# Servo turning module with lift slide

**Who needs it**
- Builders of special assembly machines, who want one ready unit that turns a tool or work holder and lifts it.
- They order small batches. Their customers run the machines for years and repair them with hand tools.

**Turning**
- Endless, 100 rpm; 6.5 N m continuous, 20 N m for short starts.
- Must survive 28 N m in a jam.
- Lost motion at the tool under 20 arcmin.

**Lifting**
- 30 mm between two end positions, with no stops between; up to 500 mm/s.
- Payload 3 kg; gross lifting force 94 N.

**Fits the machine**
- Plate: M6 screws in two rows 52 mm apart, at 0, 67 and 108 mm; 5 mm dowels on the centre line at -1 and 113 mm; turning axis at 87 mm.
- Tooling: M14 centre thread, three M3 on a 37.5 mm circle, key 18 mm wide and 4 mm high.
- Air or vacuum reaches the tool while it turns: G1/8 from below on the axis, 6 mm clear bore, up to 6 bar.
- Supplies: servo amplifier for 100 W at 105 V; air at 6 bar.

**Limits**
- 260 x 90 x 205 mm with the lift up, without leads and their boots.
- A conveyor crosses the tail: more than 15 mm outside the first screws, nothing above 60 mm.
- 4 kg.

**Use and service**
- Dry hall, wiped weekly with water-based cleaner. No relubrication of the drive.
- A stop cuts power and air; the head must then sink to its low position.
- The motor can be changed without opening the lubricated space.

**Business**
- 120 a year, selling at about €4,000.
- The maker is a precision machinery firm with sawing, sheet metal, welding, turning, milling, grinding, gear hobbing and printing. It buys castings, mouldings, heat treatment, drives, pneumatics and standard parts.

**Design reasoning**

Coordinates: x runs from the motor's face along the block, y from its centre line, z up from the machine plate.

**1. What the loads ask**

The payload and about 0.56 kg of lifted parts weigh 3.56 x 9.81 = 35 N. The amplifier suits a 100 W motor, which gives 0.32 N m at 3000 rpm. A speed of 100 rpm at the tool therefore sets the ratio at 30:1. The 28 N m jam sizes the gears and shafts.

**2. A motor lying under the conveyor**

An upright motor with spur gears alone would need no angle drive, but a 96.5 mm motor can't stand in the 60 mm zone, and next to the head it would take the lift's place. The motor lies at z 25 and reaches z 45.

The angle drive could be a 30:1 worm. Even at 75 percent efficiency it gives (0.32 - 0.05) x 30 x 0.75 = 6.1 N m, below the 6.5 asked. I choose a spiral bevel pair, 9:54, followed by a spur pair, 11:55. At an estimated 92 percent they give 7.5 N m, and 24.8 N m at the motor's 0.95 N m peak.

**3. Lift the disc, not the gearbox**

A slide under the whole turning unit would add about 2 kg to the moving mass and flex the motor leads and the tool's air hose at every stroke. So the gearbox stays still. Its spindle turns a hub with three upright 12 mm pins, and an aluminium disc rides on them. A 60 x 78 x 10 bearing lets the disc turn while the slide raises it.

A hollow ball spline could replace the pins, but it would have to end under the tool's M14 thread, 40 mm above the disc's lower end, and the 30 mm stroke would leave it only 10 mm of guide. Ground shafting and six catalogue ball bushes are simpler to buy and replace.

**4. Two positions need only air**

A second servo axis would add a screw, a motor, an amplifier and a brake for stops that nobody asked for. The price aim decides for a bought air slide. Its two 10 mm pistons give 2 x 78.5 mm² x 0.6 MPa = 94 N upward. Their 4 mm rods leave 79 N downward. Shock absorbers take the ends of the 30 mm stroke.

**5. Keeping lost motion out of the gears**

- The spur centres are 33 mm apart. The housing's two upright bearing seats are bored in one set-up, as are the cover's, and two dowels join the parts.
- The 11-tooth pinion would be undercut without a profile shift of (17 - 11)/17 = 0.35. I use 0.4, and -0.4 on the output gear, which keeps the centres.
- The three separate gears are pressed on or into their shafts, so the keys add no play.
- The spur pair is hobbed in 16MnCr5, case-hardened and lapped together. An ordinary hobbing machine can't cut spiral bevels, so that pair is bought, lapped as a set.
- Tooth play is 0.05 mm at 27.5 mm radius, or 6.3 arcmin, plus 1.3 from the bevels.

At 28 N m the spur teeth carry 28/0.0275 = 1020 N. Contact pressure at the pitch point is about 1440 MPa, against a fatigue limit of about 1500 for the hardened steel. A rare jam may pass that limit; what it mustn't break is the tooth root. With about 4.5 for tooth form and notch, that sees 4.5 x 1020/(12 x 1) = 380 MPa, against some 860.

**6. A gearbox that stays shut without its motor**

A pinion directly on the motor shaft would save parts, but would open the oil room at every motor change and put about 200 N of thrust into the motor. The input shaft therefore has its own double-row bearing and seal. One end is slit and clamped on the motor shaft; the bevel pinion is pressed into the other.

Oil, 25 cm³, stands at z 31, over the bevel mesh and 7 mm up the spur teeth. The two upper bearings stand above it and are sealed and greased.

**7. Air through the turning centre**

The spindle is bored 8.8 mm. A tube with a 7 mm bore is pressed into its top and enters the disc, where an O-ring slides along it. At full lift the ring's centre is still 3.5 mm below the tube's taper. At 6 bar the air lifts the disc with 78.5 mm² x 0.6 MPa = 47 N, less than the slide's 79 N downward.

**8. Processes for 120 a year**

- Housing, cover, bracket, lift plate and bearing clamp: milled from 6061-T6. Casting tools would serve too few pieces. At least half of the 395 cm³ gearbox block is metal, so steel would add about 1 kg and break the mass limit.
- Lift disc: turned and milled from 6061-T6.
- Hub, bearing cap and seal carrier: turned from stainless 303. The first two meet the cleaner, and 303 needs no coating against it.
- Spindle and input shaft: turned from 42CrMo4, induction-hardened where the seal lips run, and ground.
- Clamp collar: turned from C45.
- Guide pins and air tube: cut from hard-chromed ground shafting and drawn tube. Bare pins would need an oil film, which the weekly wipe takes off. Stainless shafting is softer and would cost some of the bushes' rating, of which a 20 N m start leaves nothing to spare. The pins' cut tops are lacquered.
- Bought: motor with encoder, slide, bevel set, bearings, bushes, seals and fasteners. The lift bearing, hub screws, oil plug and the disc's snap ring are stainless, as bare or blackened steel would rust under the same wipe. Blackened screws that come in the motor and the slide are lacquered where they show.

**9. Leads and hoses that stand still**

No cable crosses a moving joint. The motor's two leads and the earth wire are tied together beside it and end bare for the machine's terminals. The slide's two M5 ports are in its fixed body. The machine supplies the rotary fitting below the spindle.

**10. Order of assembly**

1. Fit dowels and lower shims in the housing.
2. Build both upright shafts on the cover, where the spur mesh is in sight. Press bearings by their inner rings.
3. Lower the cover on sealant and screw it down. Shim and tighten the bearing cap.
4. Wind the input shaft and its pinion into mesh; tighten the seal carrier.
5. Fit the lower seal, fill with oil, close the plug.
6. Slip on the collar, bolt on the motor, and tighten the collar through the hole in the housing's top.
7. Bolt on the hub with its pins, then the slide on its bracket.
8. Lower the finished disc set over pins and tube, and screw its plate to the slide.

For a motor change the lift plate is unscrewed and the bracket taken off with the slide, because its foot covers the collar's hole. The oil stays in.

**11. Check against the brief**

The model doesn't yet have the stronger guide bushes required below before release: it still has the 19 mm ball bushes, with the disc and lift bearing that fit them.

| Target | Verdict |
|---|---|
| 100 rpm, endless | Met: 3000/30 |
| 6.5 N m continuous | Met by calculation: 7.5 |
| 20 N m for starts | Drive gives 24.8, limited to 20; not shown at the bushes, 615 of 620 N before any tilting moment: stronger ones needed, see below |
| Survive 28 N m | Missed on paper at the ball bushes |
| Lost motion 20 arcmin | To be tested: gears 7.6, bush play 0.03/18.75 = 0.0016 rad or 5.5 arcmin, plus bearings and centre distance |
| 30 mm, two positions | Met: 30 mm between the slide's two stops |
| 94 N gross | Met at 6 bar |
| 3 kg payload | Force met, 35 of 94 N; slide's guide moment to be tested |
| 500 mm/s | To be tested with 3 kg on the shock absorbers |
| Plate, tooling and supplies | Plate and supplies met: M6 at x 7, 74 and 115, dowels at 6 and 120, axis at 94. Tooling threads and key as asked, but the pins leave its fit open, see below |
| Tool air | Met: smallest bore 7 mm |
| 260 x 90 x 205 mm | Met: 231.5 x 78 x 184.5 |
| 60 mm at the tail | Met: the motor reaches 45 |
| 4 kg | Estimated 3.4; to be weighed |
| Cleaner | To be tested: the pins are chromed, and the lift bearing and hub screws stainless, so none relies on an oil film against rust; the test must also show that the slide's rail and the steel ball bushes keep their grease. The spindle's bare steel flange shows 1 mm under the hub and still needs a rust-proof coating |
| No relubrication | Oil life to be tested |
| Sinks on a stop | To be tested: without tooling only about 5.5 N of weight works against seal friction, and the tool's air must be vented too; if the head sticks, it needs a return spring |
| Motor change | Met, with the bracket and slide removed |
| Repair with hand tools | Motor and slide: met, with hex keys. Pressed pins, bushes and bearings need a press, so exchange units have to be planned |
| Years of running | Not shown: gear, bearing and bush life has to be worked out for the customers' cycle |
| €4,000 | Not costed; served by the air slide and catalogue units |

Weak spots:

- **Ball bushes.** At 28 N m each pin takes 28/0.01875/3 = 498 N. At full lift the pin's bending puts about 1.73 times that on the lower bush, some 860 N against its 620 N rating. At 20 N m it is about 615 N, with no margin. Until tests are done the amplifier is limited to 0.775 N m at the motor, which gives (0.775 - 0.05) x 30 x 0.92 = 20 N m. That doesn't cure the jam: before release the head needs stronger guide bushes, with a static rating above their load at 28 N m. The 19 mm bushes leave only 29.9 - 18.75 - 9.5 = 1.65 mm of wall in the disc, so it and the lift bearing must grow too, within the 90 mm width.
- **Pins through the tool face.** With the disc down they stand 184 - 150.5 = 33.5 mm above it, so tooling needs three clearance holes. The buyers must still be asked whether theirs can have them.
- **One-sided lift.** The lift bearing is gripped on one side, about 35 mm off the axis, so the bushes also carry a tilting moment, about 94 x 0.035 = 3.3 N m at full lifting force. The stronger bushes must be rated for it as well.
- **Rigid input.** The input shaft and motor shaft are clamped into one, each with its own bearings. Their seats must run true; the run-out that the bearings can bear has to be worked out and put on the drawings.

design.py (build123d, millimetres) builds the pieces and their assembly, and ends with product, the parts list, where each made piece names the folder of its shop programs. Its other words: bodies: what moves as one, the first standing still; joins: how the copies of a body hold; joints: a tree, each at 0 in the pose drawn; stops: copies that meet at the end of a range; loops: pins that close a linkage; couples: gears, screws, belts and cables; cables: drawn only; order: each copy with the way it comes from, and how far; show: about six seconds of the product at work; part_of: the larger machine; yearly: how many are made in a year; spec: the ratings, loads, sizes and flows of such a product; turn: leaves its place by turning; drives: what moves each axis; tools: tool points with their payload; tolerances: datums, sizes and fits that matter, by piece. Part 1 of 2:

FILE: design.py
"""Servo rotary module with lift slide: a 30:1 bevel and spur gearbox turns three guide pins, an air slide lifts the disc that rides on them."""
import math

from build123d import *


# ---------------------------------------------------------------- standards
PITCH = {3: 0.5, 4: 0.7, 5: 0.8, 6: 1, 14: 2}  # metric coarse threads
CLEAR = {3: 3.4, 4: 4.5, 5: 5.5}  # clearance holes
CAP_HEAD = {3: (5.5, 2.5), 4: (7, 3), 5: (8.5, 4)}  # ISO 4762: head, key
SUNK_HEAD = 9  # countersink for ISO 10642 M4
KEYS = {3: (10, 1.8, 1.4), 6: (14, 3.5, 2.8)}  # DIN 6885 by width: length, depth in the shaft, depth in the hub
CIRCLIPS = {10: (9.6, 1, 1.1, 3.3, 1.8), 20: (19, 1.2, 1.3, 4, 2.6)}  # DIN 471 by shaft: groove, thickness, groove's width, lug, back
BEARINGS = {"688": (8, 16, 5), "698": (8, 19, 6), "608": (8, 22, 7), "3000": (10, 26, 12), "6903": (17, 30, 7), "6804": (20, 32, 7), "61812": (60, 78, 10)}
LEAD = 0.5  # lead-in of seats and shaft ends
MOUTH = 0.3  # chamfer of small holes
PRESS, TUBE_PRESS = 0.03, 0.05  # largest interference of the guide pins (h6 in H6) and of the air tube (h8 in H7)
GEAR_PRESS = 0.025  # largest interference of the two bevel gears (h6 in H6)
SLIP = 0.03  # play of pilots, off the shaft
TIGHT = 0.007  # over size on bearing journals (k5 to m5); the gearbox's outer rings are a push fit in H6
DOWEL_D, DOWEL_L, DOWEL_IN, DOWEL_OUT = 4, 10, 6, 4.5  # size, and the depths of its two holes
REAM_STOCK, REAM_RUN = 0.2, 0.6  # the drill before a reamer: how much smaller, how much deeper
TAP_ROOM = 1.5  # pitches between a tap's tip and the floor of its bore
DOWEL_PLACE = 0.015  # position of the cover's two dowel holes, in cover and housing
SNUG = 0.01  # press fit of the lift bearing and the ball bushes
SHIM_T = 0.5  # nominal: each shim is picked to measure
SQUEEZE = 0.4  # of rubber lips

# ---------------------------------------------------------------- axes
LENGTH, WIDTH, HEIGHT = 125, 62, 51  # gearbox block with its cover
SPINDLE_X, CAP_X, MOTOR_Z = 94, 61, 25
STROKE = 30
TURN = -18  # where the first guide pin stands

# ---------------------------------------------------------------- gearing, 54/9 x 55/11 = 30
BEVEL_MODULE, BEVEL_TEETH, WHEEL_TEETH, BEVEL_FACE, SPIRAL = 0.8, 9, 54, 6.5, 30  # module at the heel; the cones' apex is where the motor's axis meets the cap's
BEVEL_ADDENDUM, BEVEL_DEDENDUM, BEVEL_SHIFT = 0.85, 1.04, 0.38  # in modules
OUTPUT_MODULE, PINION_TEETH, OUTPUT_TEETH, OUTPUT_SHIFT = 1, 11, 55, 0.4
BEVEL_BACKLASH, OUTPUT_BACKLASH = 0.02, 0.025  # off the teeth of each gear: 1.3 + 6.3 arcmin at the spindle
# The spur pair is lapped together after hardening, as the shop has no flank grinder
RATIOS = (WHEEL_TEETH / BEVEL_TEETH, OUTPUT_TEETH / PINION_TEETH)
CONE_L = BEVEL_MODULE * math.hypot(BEVEL_TEETH, WHEEL_TEETH) / 2  # apex to heel
CONE_MEAN = CONE_L - BEVEL_FACE / 2

# ---------------------------------------------------------------- housing and cover
JOINT_Z, STEP_X, COVER_GAP = 44, 29, 0.5
EDGE_Y = 26  # rows of holes along both sides
FOOT_X, MIDDLE_X = (7, 115), 74  # M6 from below; the outer ones run through
FOOT_DOWELS = [(6, 0), (120, 0)]
NOTCH_W, FOOT_NOTCH_Z, SCREW_NOTCH_Z = 10, 45.5, 46.5
SIDE_SCREWS = [(x, s * EDGE_Y) for x in (37, MIDDLE_X) for s in (-1, 1)]
END_SCREWS = [(120, s * 19) for s in (-1, 1)]
COVER_SCREWS = SIDE_SCREWS + END_SCREWS
COVER_DOWELS = [(48, -EDGE_Y), (64, EDGE_Y + 1)]
PRY_X, PRY_W, PRY_DEPTH, PRY_H = (52, 106), 6, 2.5, 1  # slots to lift the cover off its sealant, at the rear
SIDE_X, SIDE_Z, END_Z, COLUMN_PITCH = (14, 121), 20.5, 26, 13  # columns of M4, dowel, M4
FOOT_TAP, SIDE_TAP, END_TAP, COVER_TAP, BRACKET_TAP, MOTOR_TAP = (6, 10), (4, 6), (4, 5), (4, 9), (5, 8.2), (4, 8.5)  # size, depth
FOOT_REAM, SIDE_REAM, END_REAM = (5, 5), (5, 6), (4, 5)
PLUG_X, PLUG_Z, PLUG_SEAT_D, PLUG_SEAT_DEPTH = 41, 15.5, 16, 5.5
PLUG_D, PLUG_PITCH, PLUG_L, PLUG_COLLAR, PLUG_C, PLUG_KEY, PLUG_RING_T = 10, 1, 8, 14, 3, 5, 1  # DIN 908 M10x1
PORT_THREAD_L, PORT_L = 15, 17  # from the side face
GEAR_ROOM_D, GEAR_ROOM_Z = 57.2, 23
WHEEL_ROOM_D, SPINDLE_WELL_D, WELL_Z, HUB_WELL_D = 45.6, 33, 15, 24
SUMP_AT, SUMP_D, SUMP_Z = (45, -13), 14, 10.5  # behind the plug
RELIEF_D, RELIEF_DEPTH = 16, 1  # under the intermediate shaft's bearing
BOSS_D, BOSS_TOP, CAP_BOSS_D = 35, 56, 32  # seal boss under the hub, and bearing boss under the cap
CAP_D, CAP_PITCH, CAP_THREAD_Z, CAP_NOSE_D = 30, 1, 48, 28.4  # M30x1, with a plain nose where the cover's thread runs out
CAP_PIN_D, CAP_PIN_R, CAP_PIN_DEPTH, CAP_TURN = 3, 9.5, 3, -22

# ---------------------------------------------------------------- input, along x from the motor face
MOTOR_SQUARE, MOTOR_PILOT_D, MOTOR_PILOT_L, MOTOR_CIRCLE, MOTOR_SHAFT_D, MOTOR_SHAFT_L = 40, 30, 2.5, 46, 8, 25  # standard 40 mm servo flange
MOTOR_HOLE = MOTOR_CIRCLE / 2 * math.cos(math.radians(45))
MOTOR_SCREWS = [(s * MOTOR_HOLE, s * MOTOR_HOLE) for s in (1, -1)]
SLEEVE_D, SLEEVE_X, SLEEVE_STOP_D, SLIT_W, SLIT_L, SHAFT_ROOM = 11, 4, 12, 1, 10.5, 0.5
COLLAR_D, COLLAR_W, COLLAR_SCREW_R, COLLAR_SEAT, COLLAR_NOTCH_R = 23, 8, 8.3, 3, 5.3
ACCESS_AT, ACCESS_D = (SLEEVE_X + COLLAR_W / 2, COLLAR_SCREW_R), 4  # the key's way to the collar's screw, shut by the bracket's foot
INPUT_SEAL, INPUT_SEAL_X = (14, 22, 4), 17.5
CARRIER_D, CARRIER_PITCH, CARRIER_X, CARRIER_THREAD_END, CARRIER_NOSE_D, CARRIER_BORE = 28, 1, 13, 19, 25.6, 16  # M28x1, with a plain nose where the housing's thread runs out
CARRIER_PINS, CARRIER_PIN_R, CARRIER_PIN_DEPTH = 4, 10.7, 3
INPUT_BEARING_X, INPUT_END, INPUT_WINDOW_D, INPUT_WINDOW_END = 23, 38.5, 21, 42
INPUT_BORE, INPUT_BEARING_END = BEARINGS["3000"][0], INPUT_BEARING_X + BEARINGS["3000"][2]
CARRIER_TAP_END = INPUT_BEARING_X - TAP_ROOM * CARRIER_PITCH
SHANK_D, SHANK_L, SHANK_SEAT_L = 6, 9, 9.5  # of the bevel pinion

# ---------------------------------------------------------------- upright shafts, z from the underside
WHEEL_BORE, WHEEL_HUB_D, WHEEL_FOOT, WHEEL_WEB = 9, 18, (15, 1), (17, 21)
WHEEL_Z, PINION_Z, PINION_TOP = 11, 23, 37  # the wheel's hub and the pinion fill the room between the two bearings
CAP_FLOOR = PINION_TOP + BEARINGS["608"][2] + SHIM_T
CAP_TAP_Z = CAP_FLOOR + TAP_ROOM * CAP_PITCH
PINION_TIP_D, PINION_SHOULDER_D = 13.5, 11.5  # tips turned back to a land of 0.55
GEAR_Z, GEAR_W, GEAR_HUB_D, GEAR_RECESS, GEAR_NOSE, GEAR_FILLET = 24, 12, 30, (31, 2), (24, 1), 0.8
GEAR_HUB_Z = GEAR_Z + GEAR_RECESS[1]
GEAR_FIT_D, GEAR_PILOT_D = 19.97, 19.9  # the output gear's bore (20 P6), and the spindle below its seat
LOWER_SEAL, LOWER_SEAL_Z, LOWER_LIP_D = (17, 26, 6), 0.3, 22
UPPER_SEAL, UPPER_LIP_D = (22, 30, 4), 28
LOWER_BEARING_Z = WELL_Z - BEARINGS["6903"][2]
SPINDLE_BORE, SPINDLE_PORT = 8.8, (9.728, 0.907, 8)  # G1/8 for a rotary air feed
FLANGE_D, FLANGE_Z, FLANGE_TOP, FLANGE_FILLET = 44, 58, 66, 1
WHEEL_KEY_Z, GEAR_KEY_Z = 17.5, 35

# ---------------------------------------------------------------- head
HUB_D, HUB_Z, HUB_TOP, HUB_BORE = 56, 59, 89, 14
HUB_SCREW_R, HUB_SCREW_TURN, HUB_DOWEL_TURN, HUB_SINK = 17, -50, -82, (9, 5)
PIN_D, PIN_R, PIN_Z, PIN_TOP, PIN_VENT = 12, 18.75, 69, 184, 5
DISC_Z, BODY_D, RIM_D, RIM_T, RIB_W, RIB_H, RIB_GAP, RIB_TURN = 92, 59.8, 64, 5, 18, 4, 10, 60
FLUTE_R, FLUTE_AT, FLUTE_TOP = 23.5, 40, 128
BUSH_D, BUSH_L = 19, 28  # compact ball bush 12 x 19 x 28
BUSH_Z, BUSH_LIP_D = 94, 14  # two bushes stand on a shoulder in each bore
TUBE_D, TUBE_BORE, TUBE_TOP, TUBE_ROOT_D, TUBE_ROOT_L, TUBE_WAY_D = 10, 7, 131, 9, 8, 10.5  # carries the air from the spindle into the disc
TUBE_RING, TUBE_GROOVE, TUBE_RING_Z = 2, (13.4, 2.6), 95.5  # O-ring 10 x 2 and its groove
DISC_THREAD, DISC_THREAD_L, DISC_TAP, RIB_HOLE, RIB_HOLE_AT = 14, 22, (3, 7), (2.5, 5), (-28.3, -6.5)
DISC_RING = (58.5, 63.1, 1.5, 1.6)  # shaft snap ring SW 60: groove, outside, thickness, groove's width

# ---------------------------------------------------------------- lift
BRACKET_W, BRACKET_FOOT_T, BRACKET_T, BRACKET_TOP = 40, 5, 6, 135
BRACKET_SCREWS = [(6, s * 14) for s in (-1, 1)]
SLIDE_X, SLIDE_T, SLIDE_W, SLIDE_Z, SLIDE_BODY_T, SLIDE_BODY_L = 20, 30, 50, 60.5, 17.3, 75
SLIDE_SCREW_Z = (80, 110)
TABLE_Z, TABLE_GAP, YOKE_Z, YOKE_T, YOKE_X = 84.5, 0.4, 137.5, 8, 21.5
LUG_Z, LUG_T, LUG_W, DAMPER_AT, DAMPER_D, DAMPER_Z = 70.5, 10.5, 12, (44.3, 20.3), 6, 53.5
TOP_LUG_Z, TOP_LUG_W, TABLE_FOOT_T = 127, 10.5, 10  # the upper stop, at the rear
LABEL_AT, LABEL = (29, 99.5), (8.5, 21.5, 0.3)  # recess in the slide's front
PORTS = [(31.7, 68), (26, 122)]  # M5 air ports, up and down
PISTON_D, ROD_D, PISTON_Y, PISTON_Z, PISTON_L, GLAND_Z, END_CAP_L = 10, 4, 12, 71, 18, 124, 5
RAIL_W, RAIL_T, RAIL_SINK, RAIL_SCREW_Z = 20, 7.5, 3.5, (74, 100, 128)
PLATE_Z = YOKE_Z + YOKE_T
RING_Z = PLATE_Z - BEARINGS["61812"][2]
DISC_TOP = PLATE_Z + RIM_T
PLATE_X, PLATE_END, PLATE_T, PLATE_BITE_R, POCKET_DEPTH = 18.5, 63, 4, 36.5, 2.2
PLATE_RELIEF = (69.5, 75, 0.5)  # curved band about the spindle: radii, depth
PLATE_Y = 20
PLATE_SCREWS = [(x, s * PLATE_Y) for s in (-1, 1) for x in (45, 25)]  # the last one stays empty
CLAMP_SCREWS = [(55, s * PLATE_Y) for s in (-1, 1)]
CLAMP_X, CLAMP_END, CLAMP_Z, CLAMP_GAP, CLAMP_HEEL, CLAMP_TAP = 51, 62.5, 131, 0.2, 1.5, (4, 10)

# ---------------------------------------------------------------- servo motor, z from its flange face toward the shaft
MOTOR_FLANGE_T, FRAME_L, SHIELD_L, MOTOR_L, MOTOR_CORNER, CAP_CORNER = 5, 51, 6, 96.5, 7.4, 5.5
STATOR_D, STATOR_BORE, STATOR_Z, STATOR_L, STATOR_TEETH, COIL_OVER = 36, 17, -43, 29, 12, 4
MAGNET_D, CODE_DISC_D, CODE_DISC_Z, BOARD_D, BOARD_Z, CAP_WALL = 16, 24, -70, 32, -76, 1.5
CAP_SCREWS = [(-10, 15.5), (10, -15.5)]
CAP_NOTCH_W, CAP_NOTCH_DEPTH, CAP_WASHER, CAP_CROWN = 8, 2.5, (6.5, 1.5), (24, 1)  # the screws' seats and washers, and the raised middle of the end
FRAME_STEP, STAKE_AT, STAKE_D = 0.25, (13, -2), 2  # the flange stands proud of the frame, and is staked to it
OUTLET_Z, OUTLET, BAND_X, BAND_L, BOOT_END = -45, (12, 15), 27, 12, 52  # power lead: place, section, steel band, boot
BOSS_Z, BOSS, BOSS_H, BOSS_OVER = -89, (15, 17), 31.5, 2  # encoder lead's boss
POWER_D, ENCODER_D, EARTH_D = 8.5, 7.5, 2.8
EARTH_LUG_T, EARTH_LUG_TURN, EARTH_LUG_BEND, EARTH_LUG_KNEE, EARTH_LUG_L = 0.8, 22, 22, 7, 8
POWER_WAY = [(OUTLET_Z, 18.5, MOTOR_Z), (OUTLET_Z, 40, MOTOR_Z), (-47.5, 53, 26), (-56.5, 70, 29.5), (-60, 86, 32), (-57.5, 101, 32), (-50, 115.5, 32)]
ENCODER_WAY = [(BOSS_Z, 16, MOTOR_Z), (BOSS_Z, 32, MOTOR_Z), (-81.5, 52, 25), (-68, 68, 23.5), (-60, 86, 23.5), (-56, 101, 23.5), (-52.5, 110, 23.5)]
EARTH_Z = 14.5  # the earth wire leaves the frame under the power lead
EARTH_WAY = [(OUTLET_Z, 17, EARTH_Z), (OUTLET_Z, 34, EARTH_Z), (-47, 52, EARTH_Z), (-53, 72, 19), (-54.5, 86, 27), (-50, 104, 25), (-39, 120, 23), (-18, 141, 22.5), (5, 152.5, 22)]
TIE_AT = (-60, 86, 27.75)

UP = (Align.CENTER, Align.CENTER, Align.MIN)
DOWN = (Align.CENTER, Align.CENTER, Align.MAX)
CUT = Mode.SUBTRACT


# ================================================================ helpers
def polar(radius, angle):
    return radius * math.cos(math.radians(angle)), radius * math.sin(math.radians(angle))


def thirds(radius, angle=0):
    return [polar(radius, angle + 120 * k) for k in range(3)]


def half_section(*points):
    """The sketch of a round piece, from (diameter, z) points."""
    with BuildSketch(Plane.XZ, mode=Mode.PRIVATE) as section:
        with BuildLine():
            Polyline(*[(d / 2, z) for d, z in points], close=True)
        make_face()
    return section.sketch


def tip_d(module, teeth, shift=0):
    return module * (teeth + 2 + 2 * shift)


def gear_outline(module, teeth, shift, backlash):
    """Involute teeth of 20 degrees with round roots, one tooth on +x."""
    pressure, tip = math.radians(20), tip_d(module, teeth, shift) / 2
    base, root = module * teeth / 2 * math.cos(pressure), tip - 2.25 * module
    foot = max(base, root + 0.4 * module)
    involute = lambda a: math.degrees(math.tan(a) - a)
    half = math.degrees((math.pi / 2 + 2 * shift * math.tan(pressure) - backlash / module) / teeth) + involute(pressure)
    flank = [(r, half - involute(math.acos(min(1, base / r)))) for r in (foot + (tip - foot) * (k / 4) ** 1.5 for k in range(5))]
    heel = min(flank[0][1] + math.degrees(0.38 * module / root), 170 / teeth)
    bend = (root + 0.13 * module, flank[0][1] + math.degrees(0.12 * module / root))
    with BuildLine(mode=Mode.PRIVATE) as tooth:
        for side in (-1, 1):
            Spline(*[polar(r, side * a) for r, a in flank])
            ThreePointArc(*[polar(r, side * a) for r, a in (flank[0], bend, (root, heel))])
        ThreePointArc(*[polar(tip, side * flank[-1][1]) for side in (-1, 0, 1)])
        ThreePointArc(*[polar(root, a) for a in (heel, 180 / teeth, 360 / teeth - heel)])
    return Face(Wire([edge.rotate(Axis.Z, 360 * k / teeth) for k in range(teeth) for edge in tooth.edges()]))


def cone_angle(teeth, height=0):
    """Half the angle of a bevel gear's pitch cone, or of the cone so many modules above it, in radians."""
    return math.asin(BEVEL_MODULE * teeth / 2 / CONE_L) + height * BEVEL_MODULE / CONE_L


def spiral_rate(teeth):
    """Radians by which a bevel gear's teeth wind for each millimetre along the cone."""
    return math.tan(math.radians(SPIRAL)) / CONE_MEAN / math.sin(cone_angle(teeth))


def bevel_gap(teeth, shift, hand, apex):
    """One gap between spiral bevel teeth of 20 degrees, with spherical involute flanks. The cone opens downward from z = apex, and the gap's middle lies on +x."""
    pressure = math.atan(math.tan(math.radians(20)) / math.cos(math.radians(SPIRAL)))
    pitch, root, tip = (cone_angle(teeth, h) for h in (0, shift - BEVEL_DEDENDUM, shift + BEVEL_ADDENDUM + 0.05))
    base = math.asin(math.sin(pitch) * math.cos(pressure))
    involute = lambda a: math.acos(math.cos(a) / math.cos(base)) / math.sin(base) - math.acos(math.tan(base) / math.tan(a)) if a > base else 0
    half = (math.pi / 2 - 2 * shift * math.tan(pressure) + BEVEL_BACKLASH / BEVEL_MODULE) / teeth - involute(pitch)
    foot = cone_angle(teeth, shift - BEVEL_ADDENDUM)
    flank = [(a, half + involute(a)) for a in (foot + (tip - foot) * k / 5 for k in range(6))]
    ray = lambda a, turn: Vector(math.sin(a) * math.cos(turn), math.sin(a) * math.sin(turn), -math.cos(a))
    wound = lambda distance: hand * spiral_rate(teeth) * (distance - CONE_MEAN)

    def section(distance):
        def at(a, turn):
            along = distance
            for _ in range(4):
                way = ray(a, turn + wound(along))
                along = distance / way.dot(ray(pitch, wound(distance)))
            return Vector(0, 0, apex) + way * along

        left, right = ([at(a, side * turn) for a, turn in flank] for side in (-1, 1))
        crest = at(cone_angle(teeth, shift + BEVEL_ADDENDUM + 0.7), 0)
        sides = (left[::-1], (left[0], at(root, 0), right[0]), right, (right[-1], crest), (crest, left[-1]))
        return Wire([Edge.make_spline(list(points), parameters=list(range(len(points)))) for points in sides])

    return Solid.make_loft([section(CONE_MEAN + k * BEVEL_FACE / 4) for k in range(-3, 4)])


def on_cone(distance, angle, apex):
    """(diameter, z) on a cone that opens downward."""
    return 2 * distance * math.sin(angle), apex - distance * math.cos(angle)


def drill_depth(size, depth):
    return depth + 1.7 * PITCH[size]


def tapped(size, depth):
    """Blind tapped holes at the current places."""
    CounterSinkHole(size / 2, size / 2 + MOUTH, depth, 90)
    Cylinder((size - PITCH[size]) / 2, drill_depth(size, depth), align=DOWN, mode=CUT)


def reamed(size, depth):
    """Blind dowel holes at the current places, with the drill's run beyond the reamer."""
    CounterSinkHole(size / 2, size / 2 + MOUTH, depth, 90)
    Cylinder((size - REAM_STOCK) / 2, depth + REAM_RUN, align=DOWN, mode=CUT)


def seat(diameter, depth, lead=LEAD):
    """A bore with a lead-in, down from the current places."""
    Cylinder(diameter / 2, depth, align=DOWN, mode=CUT)
    Cone(diameter / 2, diameter / 2 + lead, lead, align=DOWN, mode=CUT)


def notches(places, z, way=None, width=NOTCH_W):
    """Round-ended notches, open toward the nearer side or the way given."""
    with BuildSketch(Plane.XY.offset(z), mode=Mode.PRIVATE) as outline:
        for x, y in places:
            with Locations(Location((x, y), math.copysign(90, y) if way is None else way)):
                Circle(width / 2)
                Rectangle(width, width, align=(Align.MIN, Align.CENTER))
    return outline.sketch


def groove(floor, mouth, start, width):
    """The section of a square groove, up from start."""
    return half_section((floor, start), (mouth, start), (mouth, start + width), (floor, start + width))


def shaft_keyway(width, diameter, z):
    """The floor of a closed keyway on the +x side of a shaft."""
    length, depth, _ = KEYS[width]
    with BuildSketch(Plane.YZ.offset(diameter / 2 - depth), mode=Mode.PRIVATE) as slot:
        with Locations((0, z)):
            SlotOverall(length, width, rotation=90)
    return slot.sketch


def hub_keyway(width, bore):
    with BuildSketch(mode=Mode.PRIVATE) as slot:
        Rectangle(bore / 2 + KEYS[width][2], width, align=(Align.MIN, Align.CENTER))
    return slot.sketch


def along_x(x, y, z, turn=0):
    """A place whose z runs along the block."""
    return Plane((x, y, z), x_dir=(0, 1, 0), z_dir=(1, 0, 0)).location * Rot(0, 0, turn)


def facing(x, y, z, way):
    return Plane((x, y, z), z_dir=way).location


# ================================================================ gearbox
def make_housing():
    with BuildPart() as housing:
        Box(LENGTH, WIDTH, HEIGHT, align=(Align.MIN, Align.CENTER, Align.MIN))
        with Locations((STEP_X, 0, JOINT_Z)):
            Box(LENGTH, WIDTH, HEIGHT, align=(Align.MIN, Align.CENTER, Align.MIN), mode=CUT)
        extrude(notches([(FOOT_X[0], s * EDGE_Y) for s in (-1, 1)], FOOT_NOTCH_Z), HEIGHT, mode=CUT)

        # gear rooms, wells and sump
        for at, diameter, floor in (((SPINDLE_X, 0), GEAR_ROOM_D, GEAR_ROOM_Z), ((SPINDLE_X, 0), SPINDLE_WELL_D, WELL_Z),
                                    ((CAP_X, 0), WHEEL_ROOM_D, WELL_Z), ((CAP_X, 0), HUB_WELL_D, WHEEL_Z), (SUMP_AT, SUMP_D, SUMP_Z)):
            with Locations((*at, floor)):
                Cylinder(diameter / 2, HEIGHT, align=UP, mode=CUT)
        with Locations((CAP_X, 0, WHEEL_Z)):
            seat(BEARINGS["608"][1], BEARINGS["608"][2] + SHIM_T)
            Cylinder(RELIEF_D / 2, BEARINGS["608"][2] + SHIM_T + RELIEF_DEPTH, align=DOWN, mode=CUT)
        with Locations((SPINDLE_X, 0, WELL_Z)):
            seat(BEARINGS["6903"][1], BEARINGS["6903"][2] + SHIM_T)

        # top
        with Locations(*[(x, y, JOINT_Z) for x, y in COVER_SCREWS]):
            tapped(*COVER_TAP)
        with Locations(*[(x, y, JOINT_Z) for x, y in COVER_DOWELS]):
            reamed(DOWEL_D, DOWEL_IN)
        with Locations(*[(x, y, HEIGHT) for x, y in BRACKET_SCREWS]):
            tapped(*BRACKET_TAP)
        with Locations((*ACCESS_AT, HEIGHT)):
            seat(ACCESS_D, HEIGHT - MOTOR_Z, MOUTH)
        with Locations(*[(x, s * EDGE_Y, z) for x, z in zip(FOOT_X, (FOOT_NOTCH_Z, JOINT_Z)) for s in (-1, 1)]):
            seat(FOOT_TAP[0] - PITCH[FOOT_TAP[0]], HEIGHT, MOUTH)

        # underside
        with Locations(facing(SPINDLE_X, 0, 0, (0, 0, -1))):
            seat(LOWER_SEAL[1], LOWER_SEAL_Z + LOWER_SEAL[2])
            Cylinder(LOWER_LIP_D / 2, WELL_Z, align=DOWN, mode=CUT)
        with Locations(*[facing(x, s * EDGE_Y, 0, (0, 0, -1)) for x in (*FOOT_X, MIDDLE_X) for s in (-1, 1)]):
            tapped(*FOOT_TAP)
        with Locations(*[facing(x, y, 0, (0, 0, -1)) for x, y in FOOT_DOWELS]):
            reamed(*FOOT_REAM)

        # columns of fixing holes in the sides and the far end
        for s in (-1, 1):
            with Locations(*[facing(x, s * WIDTH / 2, SIDE_Z + k * COLUMN_PITCH, (0, s, 0)) for x in SIDE_X for k in (-1, 1)]):
                tapped(*SIDE_TAP)
            with Locations(*[facing(x, s * WIDTH / 2, SIDE_Z, (0, s, 0)) for x in SIDE_X]):
                reamed(*SIDE_REAM)
            with Locations(*[along_x(LENGTH, s * EDGE_Y, END_Z + k * COLUMN_PITCH) for k in (-1, 1)]):
                tapped(*END_TAP)
            with Locations(along_x(LENGTH, s * EDGE_Y, END_Z)):
                reamed(*END_REAM)
        with Locations(facing(PLUG_X, -WIDTH / 2, PLUG_Z, (0, -1, 0))):
            seat(PLUG_SEAT_D, PLUG_SEAT_DEPTH, MOUTH)
            Cylinder(PLUG_D / 2, PORT_THREAD_L, align=DOWN, mode=CUT)
            Cylinder((PLUG_D - PLUG_PITCH) / 2, PORT_L, align=DOWN, mode=CUT)

        # motor end: the motor's pilot, the seal carrier's thread and the input bearing's seat
        with Locations(facing(0, 0, MOTOR_Z, (-1, 0, 0))):
            seat(MOTOR_PILOT_D, CARRIER_X)
            Cylinder((CARRIER_D - CARRIER_PITCH) / 2, INPUT_BEARING_X, align=DOWN, mode=CUT)
            Cylinder(INPUT_WINDOW_D / 2, INPUT_WINDOW_END, align=DOWN, mode=CUT)
        with Locations(facing(CARRIER_X, 0, MOTOR_Z, (-1, 0, 0))):
            seat(CARRIER_D, CARRIER_TAP_END - CARRIER_X, MOUTH)
        with Locations(facing(INPUT_BEARING_X, 0, MOTOR_Z, (-1, 0, 0))):
            seat(BEARINGS["3000"][1], BEARINGS["3000"][2] + SHIM_T, MOUTH)
        with Locations(*[facing(0, y, MOTOR_Z + z, (-1, 0, 0)) for y, z in MOTOR_SCREWS]):
            tapped(*MOTOR_TAP)
    return housing.part


def make_cover():
    feet = [(FOOT_X[1], s * EDGE_Y) for s in (-1, 1)]
    with BuildPart() as cover:
        with Locations((STEP_X + COVER_GAP, 0, JOINT_Z)):
            Box(LENGTH - STEP_X - COVER_GAP, WIDTH, HEIGHT - JOINT_Z, align=(Align.MIN, Align.CENTER, Align.MIN))
        with Locations((SPINDLE_X, 0, HEIGHT)):
            Cylinder(BOSS_D / 2, BOSS_TOP - HEIGHT, align=UP)
        with Locations((CAP_X, 0, PINION_TOP)):
            Cylinder(CAP_BOSS_D / 2, JOINT_Z - PINION_TOP, align=UP)
        extrude(notches(SIDE_SCREWS, SCREW_NOTCH_Z), HEIGHT, mode=CUT)
        extrude(notches(END_SCREWS, SCREW_NOTCH_Z, 0), HEIGHT, mode=CUT)
        extrude(notches(feet, FOOT_NOTCH_Z), HEIGHT, mode=CUT)
        with Locations(*[(x, y, SCREW_NOTCH_Z) for x, y in COVER_SCREWS]):
            Hole(CLEAR[4] / 2)
        with Locations(*[(x, y, FOOT_NOTCH_Z) for x, y in feet]):
            Hole(CLEAR[5] / 2)
        with Locations((SPINDLE_X, 0, BOSS_TOP)):
            seat(UPPER_SEAL[1], UPPER_SEAL[2])
            Hole(UPPER_LIP_D / 2)
        with Locations(facing(SPINDLE_X, 0, JOINT_Z, (0, 0, -1))):
            seat(BEARINGS["6804"][1], BEARINGS["6804"][2])
        with Locations((CAP_X, 0, HEIGHT)):
            seat(CAP_D, HEIGHT - CAP_TAP_Z, MOUTH)
            Hole((CAP_D - CAP_PITCH) / 2, HEIGHT - CAP_FLOOR)
        with Locations(facing(CAP_X, 0, PINION_TOP, (0, 0, -1))):
            seat(BEARINGS["608"][1], HEIGHT - PINION_TOP)
        with Locations(*[facing(x, y, JOINT_Z, (0, 0, -1)) for x, y in COVER_DOWELS]):
            reamed(DOWEL_D, DOWEL_OUT)
        extrude(notches([(x, WIDTH / 2 - PRY_DEPTH + PRY_W / 2) for x in PRY_X], JOINT_Z, width=PRY_W), PRY_H, mode=CUT)
    return cover.part


THREAD_LEAD = (CAP_D - CAP_NOSE_D) / 2
CAP_PROFILE = [(CAP_NOSE_D - 2 * MOUTH, CAP_FLOOR), (CAP_NOSE_D, CAP_FLOOR + MOUTH), (CAP_NOSE_D, CAP_THREAD_Z - THREAD_LEAD), (CAP_D, CAP_THREAD_Z)]


def make_bearing_cap():
    """Tightened to 8 N m on the floor of its thread; its nose holds the intermediate shaft's upper bearing down through a shim, and takes no side load."""
    with BuildPart() as cap:
        revolve(half_section((0, CAP_FLOOR), *CAP_PROFILE, (CAP_D, HEIGHT - MOUTH), (CAP_D - 2 * MOUTH, HEIGHT), (0, HEIGHT)), Axis.Z)
        with Locations((CAP_PIN_R, 0, HEIGHT), (-CAP_PIN_R, 0, HEIGHT)):  # for a pin spanner
            Hole(CAP_PIN_D / 2, CAP_PIN_DEPTH)
    return cap.part


CARRIER_PROFILE = [(CARRIER_NOSE_D, INPUT_BEARING_X), (CARRIER_NOSE_D, CARRIER_THREAD_END + (CARRIER_D - CARRIER_NOSE_D) / 2), (CARRIER_D, CARRIER_THREAD_END)]


def make_seal_carrier():
    """Tightened to 10 N m, it clamps the input bearing's outer ring on its shim; with its seal it shuts the gearbox, motor on or off."""
    with BuildPart() as carrier:
        revolve(half_section((CARRIER_BORE, INPUT_BEARING_X), *CARRIER_PROFILE, (CARRIER_D, CARRIER_X + LEAD), (CARRIER_D - 2 * LEAD, CARRIER_X), (CARRIER_BORE, CARRIER_X)), Axis.Z)
        with Locations((0, 0, INPUT_BEARING_X)):
            seat(INPUT_SEAL[1], INPUT_BEARING_X - INPUT_SEAL_X, MOUTH)
        with Locations((0, 0, CARRIER_X)), PolarLocations(CARRIER_PIN_R, CARRIER_PINS):  # for a pin socket
            Cylinder(CAP_PIN_D / 2, CARRIER_PIN_DEPTH, align=UP, mode=CUT)
    return carrier.part


INPUT_D, COLLAR_END = INPUT_BORE + TIGHT, SLEEVE_X + COLLAR_W
INPUT_CLIP_X = INPUT_BEARING_END + SHIM_T
INPUT_GROOVE_END = INPUT_CLIP_X + CIRCLIPS[INPUT_BORE][1]  # the flank that takes the bevel pinion's thrust
INPUT_SLEEVE = [(SLEEVE_D - 2 * MOUTH, SLEEVE_X), (SLEEVE_D, SLEEVE_X + MOUTH), (SLEEVE_D, COLLAR_END), (SLEEVE_STOP_D, COLLAR_END), (INPUT_SEAL[0], INPUT_SEAL_X), (INPUT_SEAL[0], INPUT_BEARING_X)]
INPUT_JOURNAL = [(INPUT_D, INPUT_BEARING_X), (INPUT_D, INPUT_END - LEAD), (INPUT_D - 2 * LEAD, INPUT_END)]


def make_input_shaft():
    """Runs in the gearbox's own bearing and seal; the motor's shaft is clamped in one end and the bevel pinion pressed into the other."""
    floor, _, width, *_ = CIRCLIPS[INPUT_BORE]
    with BuildPart() as shaft:
        revolve(half_section((0, SLEEVE_X), *INPUT_SLEEVE, *INPUT_JOURNAL, (0, INPUT_END)), Axis.Z)
        revolve(groove(floor, INPUT_SEAL[0], INPUT_GROOVE_END - width, width), Axis.Z, mode=CUT)
        with Locations(facing(0, 0, SLEEVE_X, (0, 0, -1))):
            seat(MOTOR_SHAFT_D, MOTOR_SHAFT_L + SHAFT_ROOM - SLEEVE_X, MOUTH)
        with Locations((0, 0, INPUT_END)):
            reamed(SHANK_D, SHANK_SEAT_L)
        with Locations((0, 0, SLEEVE_X)):
            Box(2 * SLEEVE_D, SLIT_W, SLIT_L, align=UP, mode=CUT)
    return shaft.part


def make_clamp_collar():
    with BuildPart() as collar:
        Cylinder(COLLAR_D / 2, COLLAR_W, align=UP)
        Hole(SLEEVE_D / 2)
        chamfer(collar.edges().filter_by(GeomType.CIRCLE), MOUTH)
        Box(COLLAR_D, SLIT_W, COLLAR_W, align=(Align.MIN, Align.CENTER, Align.MIN), mode=CUT)
        with Locations(facing(COLLAR_SCREW_R, COLLAR_SEAT, COLLAR_W / 2, (0, 1, 0))):
            Cylinder(COLLAR_SCREW_R - COLLAR_NOTCH_R, COLLAR_D, align=UP, mode=CUT)
            Cylinder(CLEAR[3] / 2, COLLAR_SEAT, align=DOWN, mode=CUT)
            Cylinder(3 / 2, COLLAR_D, align=DOWN, mode=CUT)
    return collar.part


JOURNAL_D, JOURNAL_L, WHEEL_SEAT_D = BEARINGS["608"][0] + TIGHT, BEARINGS["608"][2], WHEEL_BORE + GEAR_PRESS
PINION_FOOT = [(JOURNAL_D - 2 * LEAD, WHEEL_Z - JOURNAL_L), (JOURNAL_D, WHEEL_Z - JOURNAL_L + LEAD), (JOURNAL_D, WHEEL_Z + MOUTH), (WHEEL_SEAT_D, WHEEL_Z + MOUTH + LEAD), (WHEEL_SEAT_D, PINION_Z)]
PINION_BLANK = [(PINION_TIP_D - 2 * LEAD, PINION_Z), (PINION_TIP_D, PINION_Z + LEAD), (PINION_TIP_D, GEAR_Z + GEAR_W), (PINION_SHOULDER_D, PINION_TOP)]
PINION_HEAD = [(JOURNAL_D, PINION_TOP), (JOURNAL_D, PINION_TOP + JOURNAL_L - LEAD), (JOURNAL_D - 2 * LEAD, PINION_TOP + JOURNAL_L)]


def make_pinion_shaft():
    with BuildPart() as shaft:
        extrude(Pos(0, 0, PINION_Z) * gear_outline(OUTPUT_MODULE, PINION_TEETH, OUTPUT_SHIFT, OUTPUT_BACKLASH), PINION_TOP - PINION_Z, dir=(0, 0, 1))
        revolve(half_section((0, PINION_Z), *PINION_BLANK, (0, PINION_TOP)), Axis.Z, mode=Mode.INTERSECT)
        revolve(half_section((0, PINION_FOOT[0][1]), *PINION_FOOT, (0, PINION_Z)), Axis.Z)
        revolve(half_section((0, PINION_TOP), *PINION_HEAD, (0, PINION_HEAD[-1][1])), Axis.Z)
        extrude(shaft_keyway(3, WHEEL_BORE, WHEEL_KEY_Z), WHEEL_BORE, mode=CUT)
    return shaft.part


GEAR_BORE, GEAR_TIP_D, GEAR_TOP = BEARINGS["6804"][0], tip_d(OUTPUT_MODULE, OUTPUT_TEETH, -OUTPUT_SHIFT), GEAR_Z + GEAR_W


def make_output_gear():
    nose_d, nose_z = GEAR_NOSE[0], JOINT_Z - GEAR_NOSE[1]
    with BuildPart() as gear:
        extrude(Pos(0, 0, GEAR_Z) * gear_outline(OUTPUT_MODULE, OUTPUT_TEETH, -OUTPUT_SHIFT, OUTPUT_BACKLASH), GEAR_W, dir=(0, 0, 1))
        revolve(half_section((GEAR_TIP_D - 2 * LEAD, GEAR_TOP), (GEAR_TIP_D + 2 * LEAD, GEAR_TOP), (GEAR_TIP_D + 2 * LEAD, GEAR_TOP - 2 * LEAD)), Axis.Z, mode=CUT)  # leads the teeth into mesh
        revolve(half_section((0, GEAR_TOP), (GEAR_HUB_D, GEAR_TOP), (GEAR_HUB_D, nose_z), (nose_d, nose_z), (nose_d, JOINT_Z), (0, JOINT_Z)), Axis.Z)
        roots = [(GEAR_HUB_D / 2, GEAR_TOP), (nose_d / 2, nose_z)]
        fillet([e for e in gear.edges().filter_by(GeomType.CIRCLE) if any(math.dist((e.radius, e.arc_center.Z), root) < 0.01 for root in roots)], GEAR_FILLET)
        with Locations((0, 0, GEAR_Z)):  # keeps the circlip clear of the bevel wheel
            Cylinder(GEAR_RECESS[0] / 2, GEAR_RECESS[1], align=UP, mode=CUT)
        with Locations((0, 0, JOINT_Z)):
            seat(GEAR_FIT_D, JOINT_Z - GEAR_HUB_Z)
        extrude(hub_keyway(6, GEAR_BORE), JOINT_Z, mode=CUT)
    return gear.part


CIRCLIP, CIRCLIP_TOP = CIRCLIPS[GEAR_BORE], GEAR_HUB_Z - SHIM_T
LOWER_D, UPPER_D = BEARINGS["6903"][0] + TIGHT, BEARINGS["6804"][0] + TIGHT
SPINDLE_PROFILE = [(LOWER_D - 1, 0.2), (LOWER_D, 1.6), (LOWER_D, WELL_Z), (GEAR_PILOT_D - 2 * MOUTH, WELL_Z), (GEAR_PILOT_D, WELL_Z + MOUTH),
                   (GEAR_PILOT_D, CIRCLIP_TOP - CIRCLIP[2]), (UPPER_D, CIRCLIP_TOP), (UPPER_D, HEIGHT),
                   (UPPER_SEAL[0] - 2 * MOUTH, HEIGHT), (UPPER_SEAL[0], HEIGHT + MOUTH), (UPPER_SEAL[0], FLANGE_Z),
                   (FLANGE_D - SLIP, FLANGE_Z), (FLANGE_D - SLIP, FLANGE_TOP - LEAD), (FLANGE_D - SLIP - 2 * LEAD, FLANGE_TOP)]
SPINDLE_END = SPINDLE_PROFILE[0][1]
HUB_DOWEL = polar(HUB_SCREW_R, HUB_DOWEL_TURN)


def make_spindle():
    with BuildPart() as spindle:
        revolve(half_section((SPINDLE_BORE, SPINDLE_END), *SPINDLE_PROFILE, (SPINDLE_BORE, FLANGE_TOP)), Axis.Z)
        fillet(spindle.edges().filter_by_position(Axis.Z, FLANGE_Z - 0.1, FLANGE_Z + 0.1).filter_by(GeomType.CIRCLE).sort_by(SortBy.RADIUS)[0], FLANGE_FILLET)
        with Locations(facing(0, 0, SPINDLE_END, (0, 0, -1))):
            seat(SPINDLE_PORT[0], SPINDLE_PORT[2], MOUTH)
        revolve(groove(CIRCLIP[0], FLANGE_D, CIRCLIP_TOP - CIRCLIP[2], CIRCLIP[2]), Axis.Z, mode=CUT)
        extrude(shaft_keyway(6, GEAR_BORE, GEAR_KEY_Z), GEAR_BORE, mode=CUT)
        with Locations((0, 0, FLANGE_TOP)):
            seat(TUBE_ROOT_D, TUBE_ROOT_L + LEAD, MOUTH)
            with Locations(*thirds(HUB_SCREW_R, HUB_SCREW_TURN)):
                seat(5, FLANGE_TOP - FLANGE_Z, MOUTH)
            with Locations(HUB_DOWEL):
                reamed(DOWEL_D, DOWEL_IN)
    return spindle.part


# ================================================================ head
def make_hub():
    with BuildPart() as hub:
        with Locations((0, 0, HUB_Z)):
            Cylinder(HUB_D / 2, HUB_TOP - HUB_Z, align=UP)
        chamfer(hub.edges().filter_by(GeomType.CIRCLE), MOUTH)
        with Locations(facing(0, 0, HUB_Z, (0, 0, -1))):  # pilot on the spindle's flange
            seat(FLANGE_D, FLANGE_TOP - HUB_Z)
        with Locations(facing(*HUB_DOWEL, FLANGE_TOP, (0, 0, -1))):
            seat(DOWEL_D, DOWEL_OUT, MOUTH)
            Cylinder((DOWEL_D - REAM_STOCK) / 2, DOWEL_OUT + REAM_RUN, align=DOWN, mode=CUT)
        with Locations((0, 0, HUB_TOP)):
            Hole(HUB_BORE / 2)
            with Locations(*thirds(HUB_SCREW_R, HUB_SCREW_TURN)):
                CounterBoreHole(CLEAR[5] / 2, HUB_SINK[0] / 2, HUB_SINK[1])
            with Locations(*thirds(PIN_R)):  # the pins' seats, with holes to drive them out
                seat(PIN_D - PRESS, HUB_TOP - PIN_Z)
                Cylinder(PIN_VENT / 2, HUB_TOP - FLANGE_TOP, align=DOWN, mode=CUT)
    return hub.part


def make_guide_pin():
    with BuildPart() as pin:
        Cylinder(PIN_D / 2, PIN_TOP - PIN_Z, align=UP)
        chamfer(pin.edges().filter_by(GeomType.CIRCLE), LEAD)
    return pin.part


TUBE_ROOT = [(TUBE_ROOT_D + TUBE_PRESS - 2 * MOUTH, FLANGE_TOP - TUBE_ROOT_L), (TUBE_ROOT_D + TUBE_PRESS, FLANGE_TOP - TUBE_ROOT_L + LEAD), (TUBE_ROOT_D + TUBE_PRESS, FLANGE_TOP)]
TUBE_TIP = [(TUBE_D, TUBE_TOP - 2), (TUBE_D - 1.4, TUBE_TOP)]


def make_air_tube():
    """Pressed into the spindle; it turns with the disc, whose O-ring slides along it."""
    with BuildPart() as tube:
        revolve(half_section((TUBE_BORE, TUBE_ROOT[0][1]), *TUBE_ROOT, (TUBE_D, FLANGE_TOP), *TUBE_TIP, (TUBE_BORE, TUBE_TOP)), Axis.Z)
    return tube.part


SEAT_D = BEARINGS["61812"][0]
DISC_PROFILE = [(BODY_D - 2 * MOUTH, DISC_Z), (BODY_D, DISC_Z + MOUTH), (BODY_D, FLUTE_TOP + 2), (SEAT_D + SNUG, FLUTE_TOP + 2.5), (SEAT_D + SNUG, PLATE_Z), (RIM_D, PLATE_Z), (RIM_D, DISC_TOP + RIB_H)]
DISC_BORE = DISC_THREAD - PITCH[DISC_THREAD]


def make_lift_disc():
    top = DISC_TOP + RIB_H
    with BuildPart() as disc:
        revolve(half_section((TUBE_WAY_D + 2 * LEAD, DISC_Z), *DISC_PROFILE, (TUBE_WAY_D, top), (TUBE_WAY_D, DISC_Z + LEAD)), Axis.Z)
        revolve(groove(TUBE_GROOVE[0], 0, TUBE_RING_Z - TUBE_GROOVE[1] / 2, TUBE_GROOVE[1]), Axis.Z, mode=CUT)
        revolve(groove(DISC_RING[0], RIM_D, RING_Z - DISC_RING[3], DISC_RING[3]), Axis.Z, mode=CUT)
        with Locations(Location((0, 0, DISC_TOP), (0, 0, RIB_TURN))):  # the rib keys the tooling
            with Locations((0, (RIB_W + RIM_D) / 2), (0, -(RIB_W + RIM_D) / 2)):
                Box(RIM_D, RIM_D, RIB_H, align=UP, mode=CUT)
            with Locations((-PIN_R, 0)):  # blunts the feather edges beside the bush
                Box(RIB_GAP, RIM_D, RIB_H, align=UP, mode=CUT)
            with Locations((*RIB_HOLE_AT, RIB_H)):
                Hole(RIB_HOLE[0] / 2, RIB_HOLE[1])
            with Locations(*[(x, y, RIB_H * (k == 0)) for k, (x, y) in enumerate(thirds(PIN_R))]):
                tapped(*DISC_TAP)
        with Locations((0, 0, top)):
            seat(DISC_THREAD, DISC_THREAD_L)
            Hole(DISC_BORE / 2, drill_depth(DISC_THREAD, DISC_THREAD_L))
        with Locations(*[(x, y, DISC_TOP) for x, y in thirds(PIN_R)]):
            Cylinder((BUSH_D - SNUG) / 2 + MOUTH, RIB_H, align=UP, mode=CUT)
            seat(BUSH_D - SNUG, DISC_TOP - BUSH_Z, MOUTH)
        with Locations(*[facing(x, y, DISC_Z, (0, 0, -1)) for x, y in thirds(PIN_R)]):
            seat(BUSH_LIP_D, BUSH_L)
        with Locations(*thirds(FLUTE_AT, RIB_TURN)):
            Cylinder(FLUTE_R, FLUTE_TOP, align=UP, mode=CUT)
    return disc.part


# ================================================================ lift
def make_bracket():
    back = SLIDE_X - BRACKET_T
    with BuildPart() as bracket:
        with BuildSketch(Plane.XZ):
            with Locations((0, HEIGHT)):
                Rectangle(SLIDE_X, BRACKET_FOOT_T, align=Align.MIN)
            with Locations((back, HEIGHT)):
                Rectangle(BRACKET_T, BRACKET_TOP - HEIGHT, align=Align.MIN)
        extrude(amount=BRACKET_W / 2, both=True)
        with Locations(*BRACKET_SCREWS):
            Hole(CLEAR[5] / 2, BRACKET_TOP)
        with Locations(*[facing(back, 0, z, (-1, 0, 0)) for z in SLIDE_SCREW_Z]):
            CounterSinkHole(CLEAR[4] / 2, SUNK_HEAD / 2, BRACKET_T, 90)
    return bracket.part


def make_lift_plate():
    top = PLATE_Z + PLATE_T
    with BuildPart() as plate:
        with BuildSketch(Plane.XY.offset(PLATE_Z)):
            with Locations((PLATE_X, 0)):
                Rectangle(PLATE_END - PLATE_X, SLIDE_W, align=(Align.MIN, Align.CENTER))
            with Locations((SPINDLE_X, 0)):
                Circle(PLATE_BITE_R, mode=CUT)
        extrude(amount=PLATE_T)
        with BuildSketch(Plane.XY.offset(top)):
            with Locations((SPINDLE_X, 0)):
                Circle(PLATE_RELIEF[1])
                Circle(PLATE_RELIEF[0], mode=CUT)
        extrude(amount=-PLATE_RELIEF[2], mode=CUT)
        extrude(notches(PLATE_SCREWS, top - POCKET_DEPTH), PLATE_T, mode=CUT)
        with Locations(*[(x, y, top) for x, y in PLATE_SCREWS]):
            Hole(CLEAR[4] / 2)
        with Locations(*[(x, y, top) for x, y in CLAMP_SCREWS]):
            CounterSinkHole(CLEAR[4] / 2, SUNK_HEAD / 2, PLATE_T, 90)
    return plate.part


def make_bearing_clamp():
    """A strap clamp: its heel bears on the plate, and its lip draws the lift bearing's outer ring up against it."""
    top = PLATE_Z - CLAMP_GAP
    with BuildPart() as clamp:
        with Locations((CLAMP_X, 0, CLAMP_Z)):
            Box(CLAMP_END - CLAMP_X, SLIDE_W, top - CLAMP_Z, align=(Align.MIN, Align.CENTER, Align.MIN))
            Box(CLAMP_HEEL, SLIDE_W, PLATE_Z - CLAMP_Z, align=(Align.MIN, Align.CENTER, Align.MIN))
        with Locations((SPINDLE_X, 0, RING_Z)):
            Cylinder(BEARINGS["61812"][1] / 2, top - RING_Z, align=UP, mode=CUT)
            Hole(PLATE_BITE_R)
        with Locations(*[(x, y, top) for x, y in CLAMP_SCREWS]):
            tapped(*CLAMP_TAP)
    return clamp.part


# ================================================================ bought: servo motor (x toward the leads, z along the shaft)
def motor_outline(size=MOTOR_SQUARE, corner=MOTOR_CORNER, inset=0):
    """A square with the two corners relieved where the flange screws lie."""
    half, relief = size / 2 - inset, MOTOR_SQUARE / 2 - corner - inset
    with BuildSketch(mode=Mode.PRIVATE) as outline:
        Rectangle(2 * half, 2 * half)
        with Locations(*[(s * (relief + half / 2), s * (relief + half / 2)) for s in (-1, 1)]):
            RectangleRounded(half, half, corner / 2 + inset, mode=CUT)
        fillet(outline.vertices().filter_by(lambda v: max(abs(v.X), abs(v.Y)) > half - 0.01), 2 - inset)
    return outline.sketch

def make_motor_frame():
    with BuildPart() as frame:
        with BuildSketch():
            RectangleRounded(MOTOR_SQUARE, MOTOR_SQUARE, 2)
            with Locations(*MOTOR_SCREWS):
                Circle(CLEAR[4] / 2, mode=CUT)
        extrude(amount=-MOTOR_FLANGE_T)
        extrude(Pos(0, 0, -MOTOR_FLANGE_T) * motor_outline(inset=FRAME_STEP), FRAME_L - MOTOR_FLANGE_T, dir=(0, 0, -1))
        Cylinder(MOTOR_PILOT_D / 2 - 0.01, MOTOR_PILOT_L, align=UP)
        with Locations(facing(STAKE_AT[0], MOTOR_SQUARE / 2, STAKE_AT[1], (0, 1, 0))):
            Hole(STAKE_D / 2, STAKE_D / 2)
        with Locations(facing(0, 0, OUTLET_Z, (1, 0, 0))):
            Box(OUTLET[0], OUTLET[1], BAND_X, align=UP)
            Cylinder(POWER_D / 2 + 0.25, BAND_X, align=UP, mode=CUT)
        with Locations(facing(0, EARTH_Z - MOTOR_Z, OUTLET_Z, (1, 0, 0))):
            Cylinder(EARTH_D / 2 + 0.25, MOTOR_SQUARE / 2, align=UP, mode=CUT)
        revolve(half_section((0, MOTOR_PILOT_L), (12, MOTOR_PILOT_L), (12, -2), (19, -2), (19, -8), (STATOR_D, -8), (STATOR_D, -FRAME_L), (0, -FRAME_L)), Axis.Z, mode=CUT)
    return frame.part


def make_motor_shield():
    with BuildPart() as shield:
        extrude(Pos(0, 0, -FRAME_L) * motor_outline(MOTOR_SQUARE - 1), SHIELD_L, dir=(0, 0, -1))
        with Locations((0, 0, -FRAME_L)):  # bearing seat and the board's posts
            Hole(BEARINGS["688"][1] / 2, BEARINGS["688"][2])
            Hole(6)
            with PolarLocations(BOARD_D / 2 - 2, 3, 100):
                Cylinder(1.5, -BOARD_Z - FRAME_L, align=DOWN)
            with Locations(*CAP_SCREWS):
                Hole(3 / 2)
    return shield.part


def make_encoder_cap():
    start = FRAME_L + SHIELD_L
    with BuildPart() as cap:
        extrude(Pos(0, 0, -start) * motor_outline(corner=CAP_CORNER), MOTOR_L - start, dir=(0, 0, -1))
        chamfer(cap.edges().group_by(Axis.Z)[0], 0.8)
        with Locations((0, 0, -MOTOR_L)):
            Cone(CAP_CROWN[0] / 2 - CAP_CROWN[1], CAP_CROWN[0] / 2, CAP_CROWN[1], align=DOWN)
        with BuildSketch(Plane.XZ) as boss:
            Polygon((MOTOR_SQUARE / 2 - 2, -MOTOR_L - BOSS_OVER), (BOSS_H, -MOTOR_L - BOSS_OVER), (BOSS_H, BOSS_Z + BOSS[0] / 2 - 2), (MOTOR_SQUARE / 2 - 2, BOSS_Z + BOSS[0] / 2 + 2), align=None)
            fillet(boss.vertices().group_by(Axis.X)[-1], 1.5)
        extrude(amount=BOSS[1] / 2, both=True)
        extrude(Pos(0, 0, -start) * motor_outline(corner=CAP_CORNER, inset=CAP_WALL), MOTOR_L - start - CAP_WALL, dir=(0, 0, -1), mode=CUT)
        extrude(notches(CAP_SCREWS, -MOTOR_L, width=CAP_NOTCH_W + 2 * CAP_WALL) & Pos(0, 0, -MOTOR_L) * motor_outline(corner=CAP_CORNER, inset=1), CAP_NOTCH_DEPTH + CAP_WALL, dir=(0, 0, 1))
        with Locations(*[(x, y, -start) for x, y in CAP_SCREWS]):
            Cylinder(2.4, MOTOR_L - start - 1, align=DOWN)
        extrude(notches(CAP_SCREWS, CAP_NOTCH_DEPTH - MOTOR_L, width=CAP_NOTCH_W), -2 * CAP_NOTCH_DEPTH, mode=CUT)
        with Locations(*[(x, y, -start) for x, y in CAP_SCREWS]):
            Hole(3.2 / 2)
        with Locations(facing(0, 0, BOSS_Z, (1, 0, 0))):
            Cylinder(ENCODER_D / 2 + 0.25, BOSS_H, align=UP, mode=CUT)
    return cap.part


def make_motor_stator():
    with BuildPart() as stator:
        with BuildSketch(Plane.XY.offset(STATOR_Z)):
            Circle(STATOR_D / 2)
            Circle(STATOR_D / 2 - 2.5, mode=CUT)
            with PolarLocations(STATOR_D / 4, STATOR_TEETH):
                Rectangle(STATOR_D / 2 - 2, 2.4)
            Circle(STATOR_BORE / 2, mode=CUT)
        extrude(amount=STATOR_L)
    return stator.part


def make_motor_winding():
    with BuildPart() as winding:
        with Locations((0, 0, STATOR_Z - COIL_OVER)):
            Cylinder(STATOR_D / 2 - 2.5, STATOR_L + 2 * COIL_OVER, align=UP)
        Hole(STATOR_BORE / 2 + 1, FRAME_L)
        fillet(winding.edges().filter_by(GeomType.CIRCLE), 2)
        add(make_motor_stator(), mode=CUT)
    return winding.part


def make_motor_rotor():
    with BuildPart() as rotor:
        revolve(half_section((0, MOTOR_SHAFT_L), (MOTOR_SHAFT_D - 2 * LEAD, MOTOR_SHAFT_L), (MOTOR_SHAFT_D, MOTOR_SHAFT_L - LEAD), (MOTOR_SHAFT_D, -8), (10, -8), (10, STATOR_Z + STATOR_L),
                             (MAGNET_D, STATOR_Z + STATOR_L), (MAGNET_D, STATOR_Z), (10, STATOR_Z), (10, -FRAME_L), (MOTOR_SHAFT_D, -FRAME_L), (MOTOR_SHAFT_D, CODE_DISC_Z + 4),
                             (14, CODE_DISC_Z + 4), (14, CODE_DISC_Z), (0, CODE_DISC_Z)), Axis.Z)
    return rotor.part


def make_code_disc():
    with BuildPart() as disc:
        with Locations((0, 0, CODE_DISC_Z)):
            Cylinder(CODE_DISC_D / 2, 1, align=DOWN)
    return disc.part


def make_encoder_board():
    with BuildPart() as board:
        with Locations((0, 0, BOARD_Z)):
            Cylinder(BOARD_D / 2, 1.2, align=DOWN)
            with Locations((0, 9)):  # optical reader
                Box(6, 5, 3.5, align=UP)
            with Locations((-5, -4), (-4, 7)):  # processor and line driver
                Box(7, 7, 2.4, align=DOWN)
            with Locations((11, 0)):  # the lead's socket
                Box(5, 12, 15, align=DOWN)
    return board.part


def make_lead_boot():
    """Rubber boot and shrink sleeve over the power lead, in the block's axes."""
    knee, end = POWER_WAY[2], POWER_WAY[3]
    square = [Plane(at, x_dir=(1, 0, 0), z_dir=(0, 1, 0)) for at in ((OUTLET_Z, BAND_X, MOTOR_Z), (OUTLET_Z, BAND_X + BAND_L, MOTOR_Z), (knee[0], BOOT_END, knee[2]))]
    sleeve = [square[-1], Plane(end, x_dir=(1, 0, 0), z_dir=(0, 1, 0))]
    with BuildPart() as boot:
        with BuildSketch(*square):
            RectangleRounded(OUTLET[0] - 0.5, OUTLET[1] - 0.5, 2)
        loft(ruled=True)
        with BuildSketch(*sleeve):
            RectangleRounded(OUTLET[0] - 0.5, OUTLET[0], 5.5)
        loft(ruled=True)
        with BuildSketch(*square, sleeve[-1]):
            Circle(POWER_D / 2 + 0.9)
        loft(ruled=True, mode=CUT)
    return boot.part


def make_lead_band():
    """Steel band round the boot, with its buckle toward the encoder."""
    with BuildPart() as band:
        with BuildSketch():
            RectangleRounded(OUTLET[0] + 1, OUTLET[1] + 1, 2.5)
        extrude(amount=BAND_L)
        with Locations((-OUTLET[0] / 2 - 2, -3, 0)):
            Box(4, 8, BAND_L - 2, align=UP)
            with Locations((0, 0, 2)):
                Box(1.4, 8, BAND_L - 6, align=UP, mode=CUT)
        with Locations((0, -OUTLET[1] / 2 - 0.5, BAND_L / 2)):
            Box(OUTLET[0] - 4, 0.8, BAND_L - 5)
        with Locations((0, -OUTLET[1] / 2 - 0.1, BAND_L)):  # tongue
            Box(OUTLET[0] - 5, 0.8, 2.5, align=UP)
        with BuildSketch():
            RectangleRounded(OUTLET[0] - 0.5, OUTLET[1] - 0.5, 2)
        extrude(amount=BAND_L, mode=CUT)
    return band.part


LUG_BARREL = Pos(EARTH_LUG_KNEE, 0, -EARTH_LUG_T / 2) * Rot(0, 90 - EARTH_LUG_BEND, 0)


def make_earth_lug():
    with BuildPart() as lug:
        with BuildSketch():
            Circle(3.6)
            Rectangle(EARTH_LUG_KNEE + 0.2, 3.4, align=(Align.MIN, Align.CENTER))
            Circle(4.3 / 2, mode=CUT)
        extrude(amount=-EARTH_LUG_T)
        with Locations(LUG_BARREL):
            Box(EARTH_LUG_T, 3.4, 2.5, align=UP)
            with Locations((0, 0, 2)):
                Cylinder(1.8, EARTH_LUG_L - 2, align=UP)
            with Locations((0, 0, 3)):
                Cylinder(EARTH_D / 2 + 0.05, EARTH_LUG_L, align=UP, mode=CUT)
    return lug.part


def make_cable_tie():
    with BuildPart() as tie:
        with BuildSketch(Plane.XZ) as loop:
            with Locations((0, 4.25), (0, -4.25)):
                Circle(POWER_D / 2 + 1)
            with Locations((5.5, -0.75)):
                Circle(EARTH_D / 2 + 1.2)
            make_hull()
            offset(amount=-1, mode=CUT)
            with Locations((9.4, -0.75)):  # head and cut tail
                Rectangle(3.6, 4.5)
                Rectangle(5, 1, align=(Align.MIN, Align.CENTER))
        extrude(amount=1.25, both=True)
    return tie.part


# ================================================================ bought: air slide
BORE_X = SLIDE_X + SLIDE_BODY_T / 2
BODY_FACE = SLIDE_X + SLIDE_BODY_T
BODY_TOP = SLIDE_Z + SLIDE_BODY_L
PISTONS = [(BORE_X, s * PISTON_Y) for s in (-1, 1)]
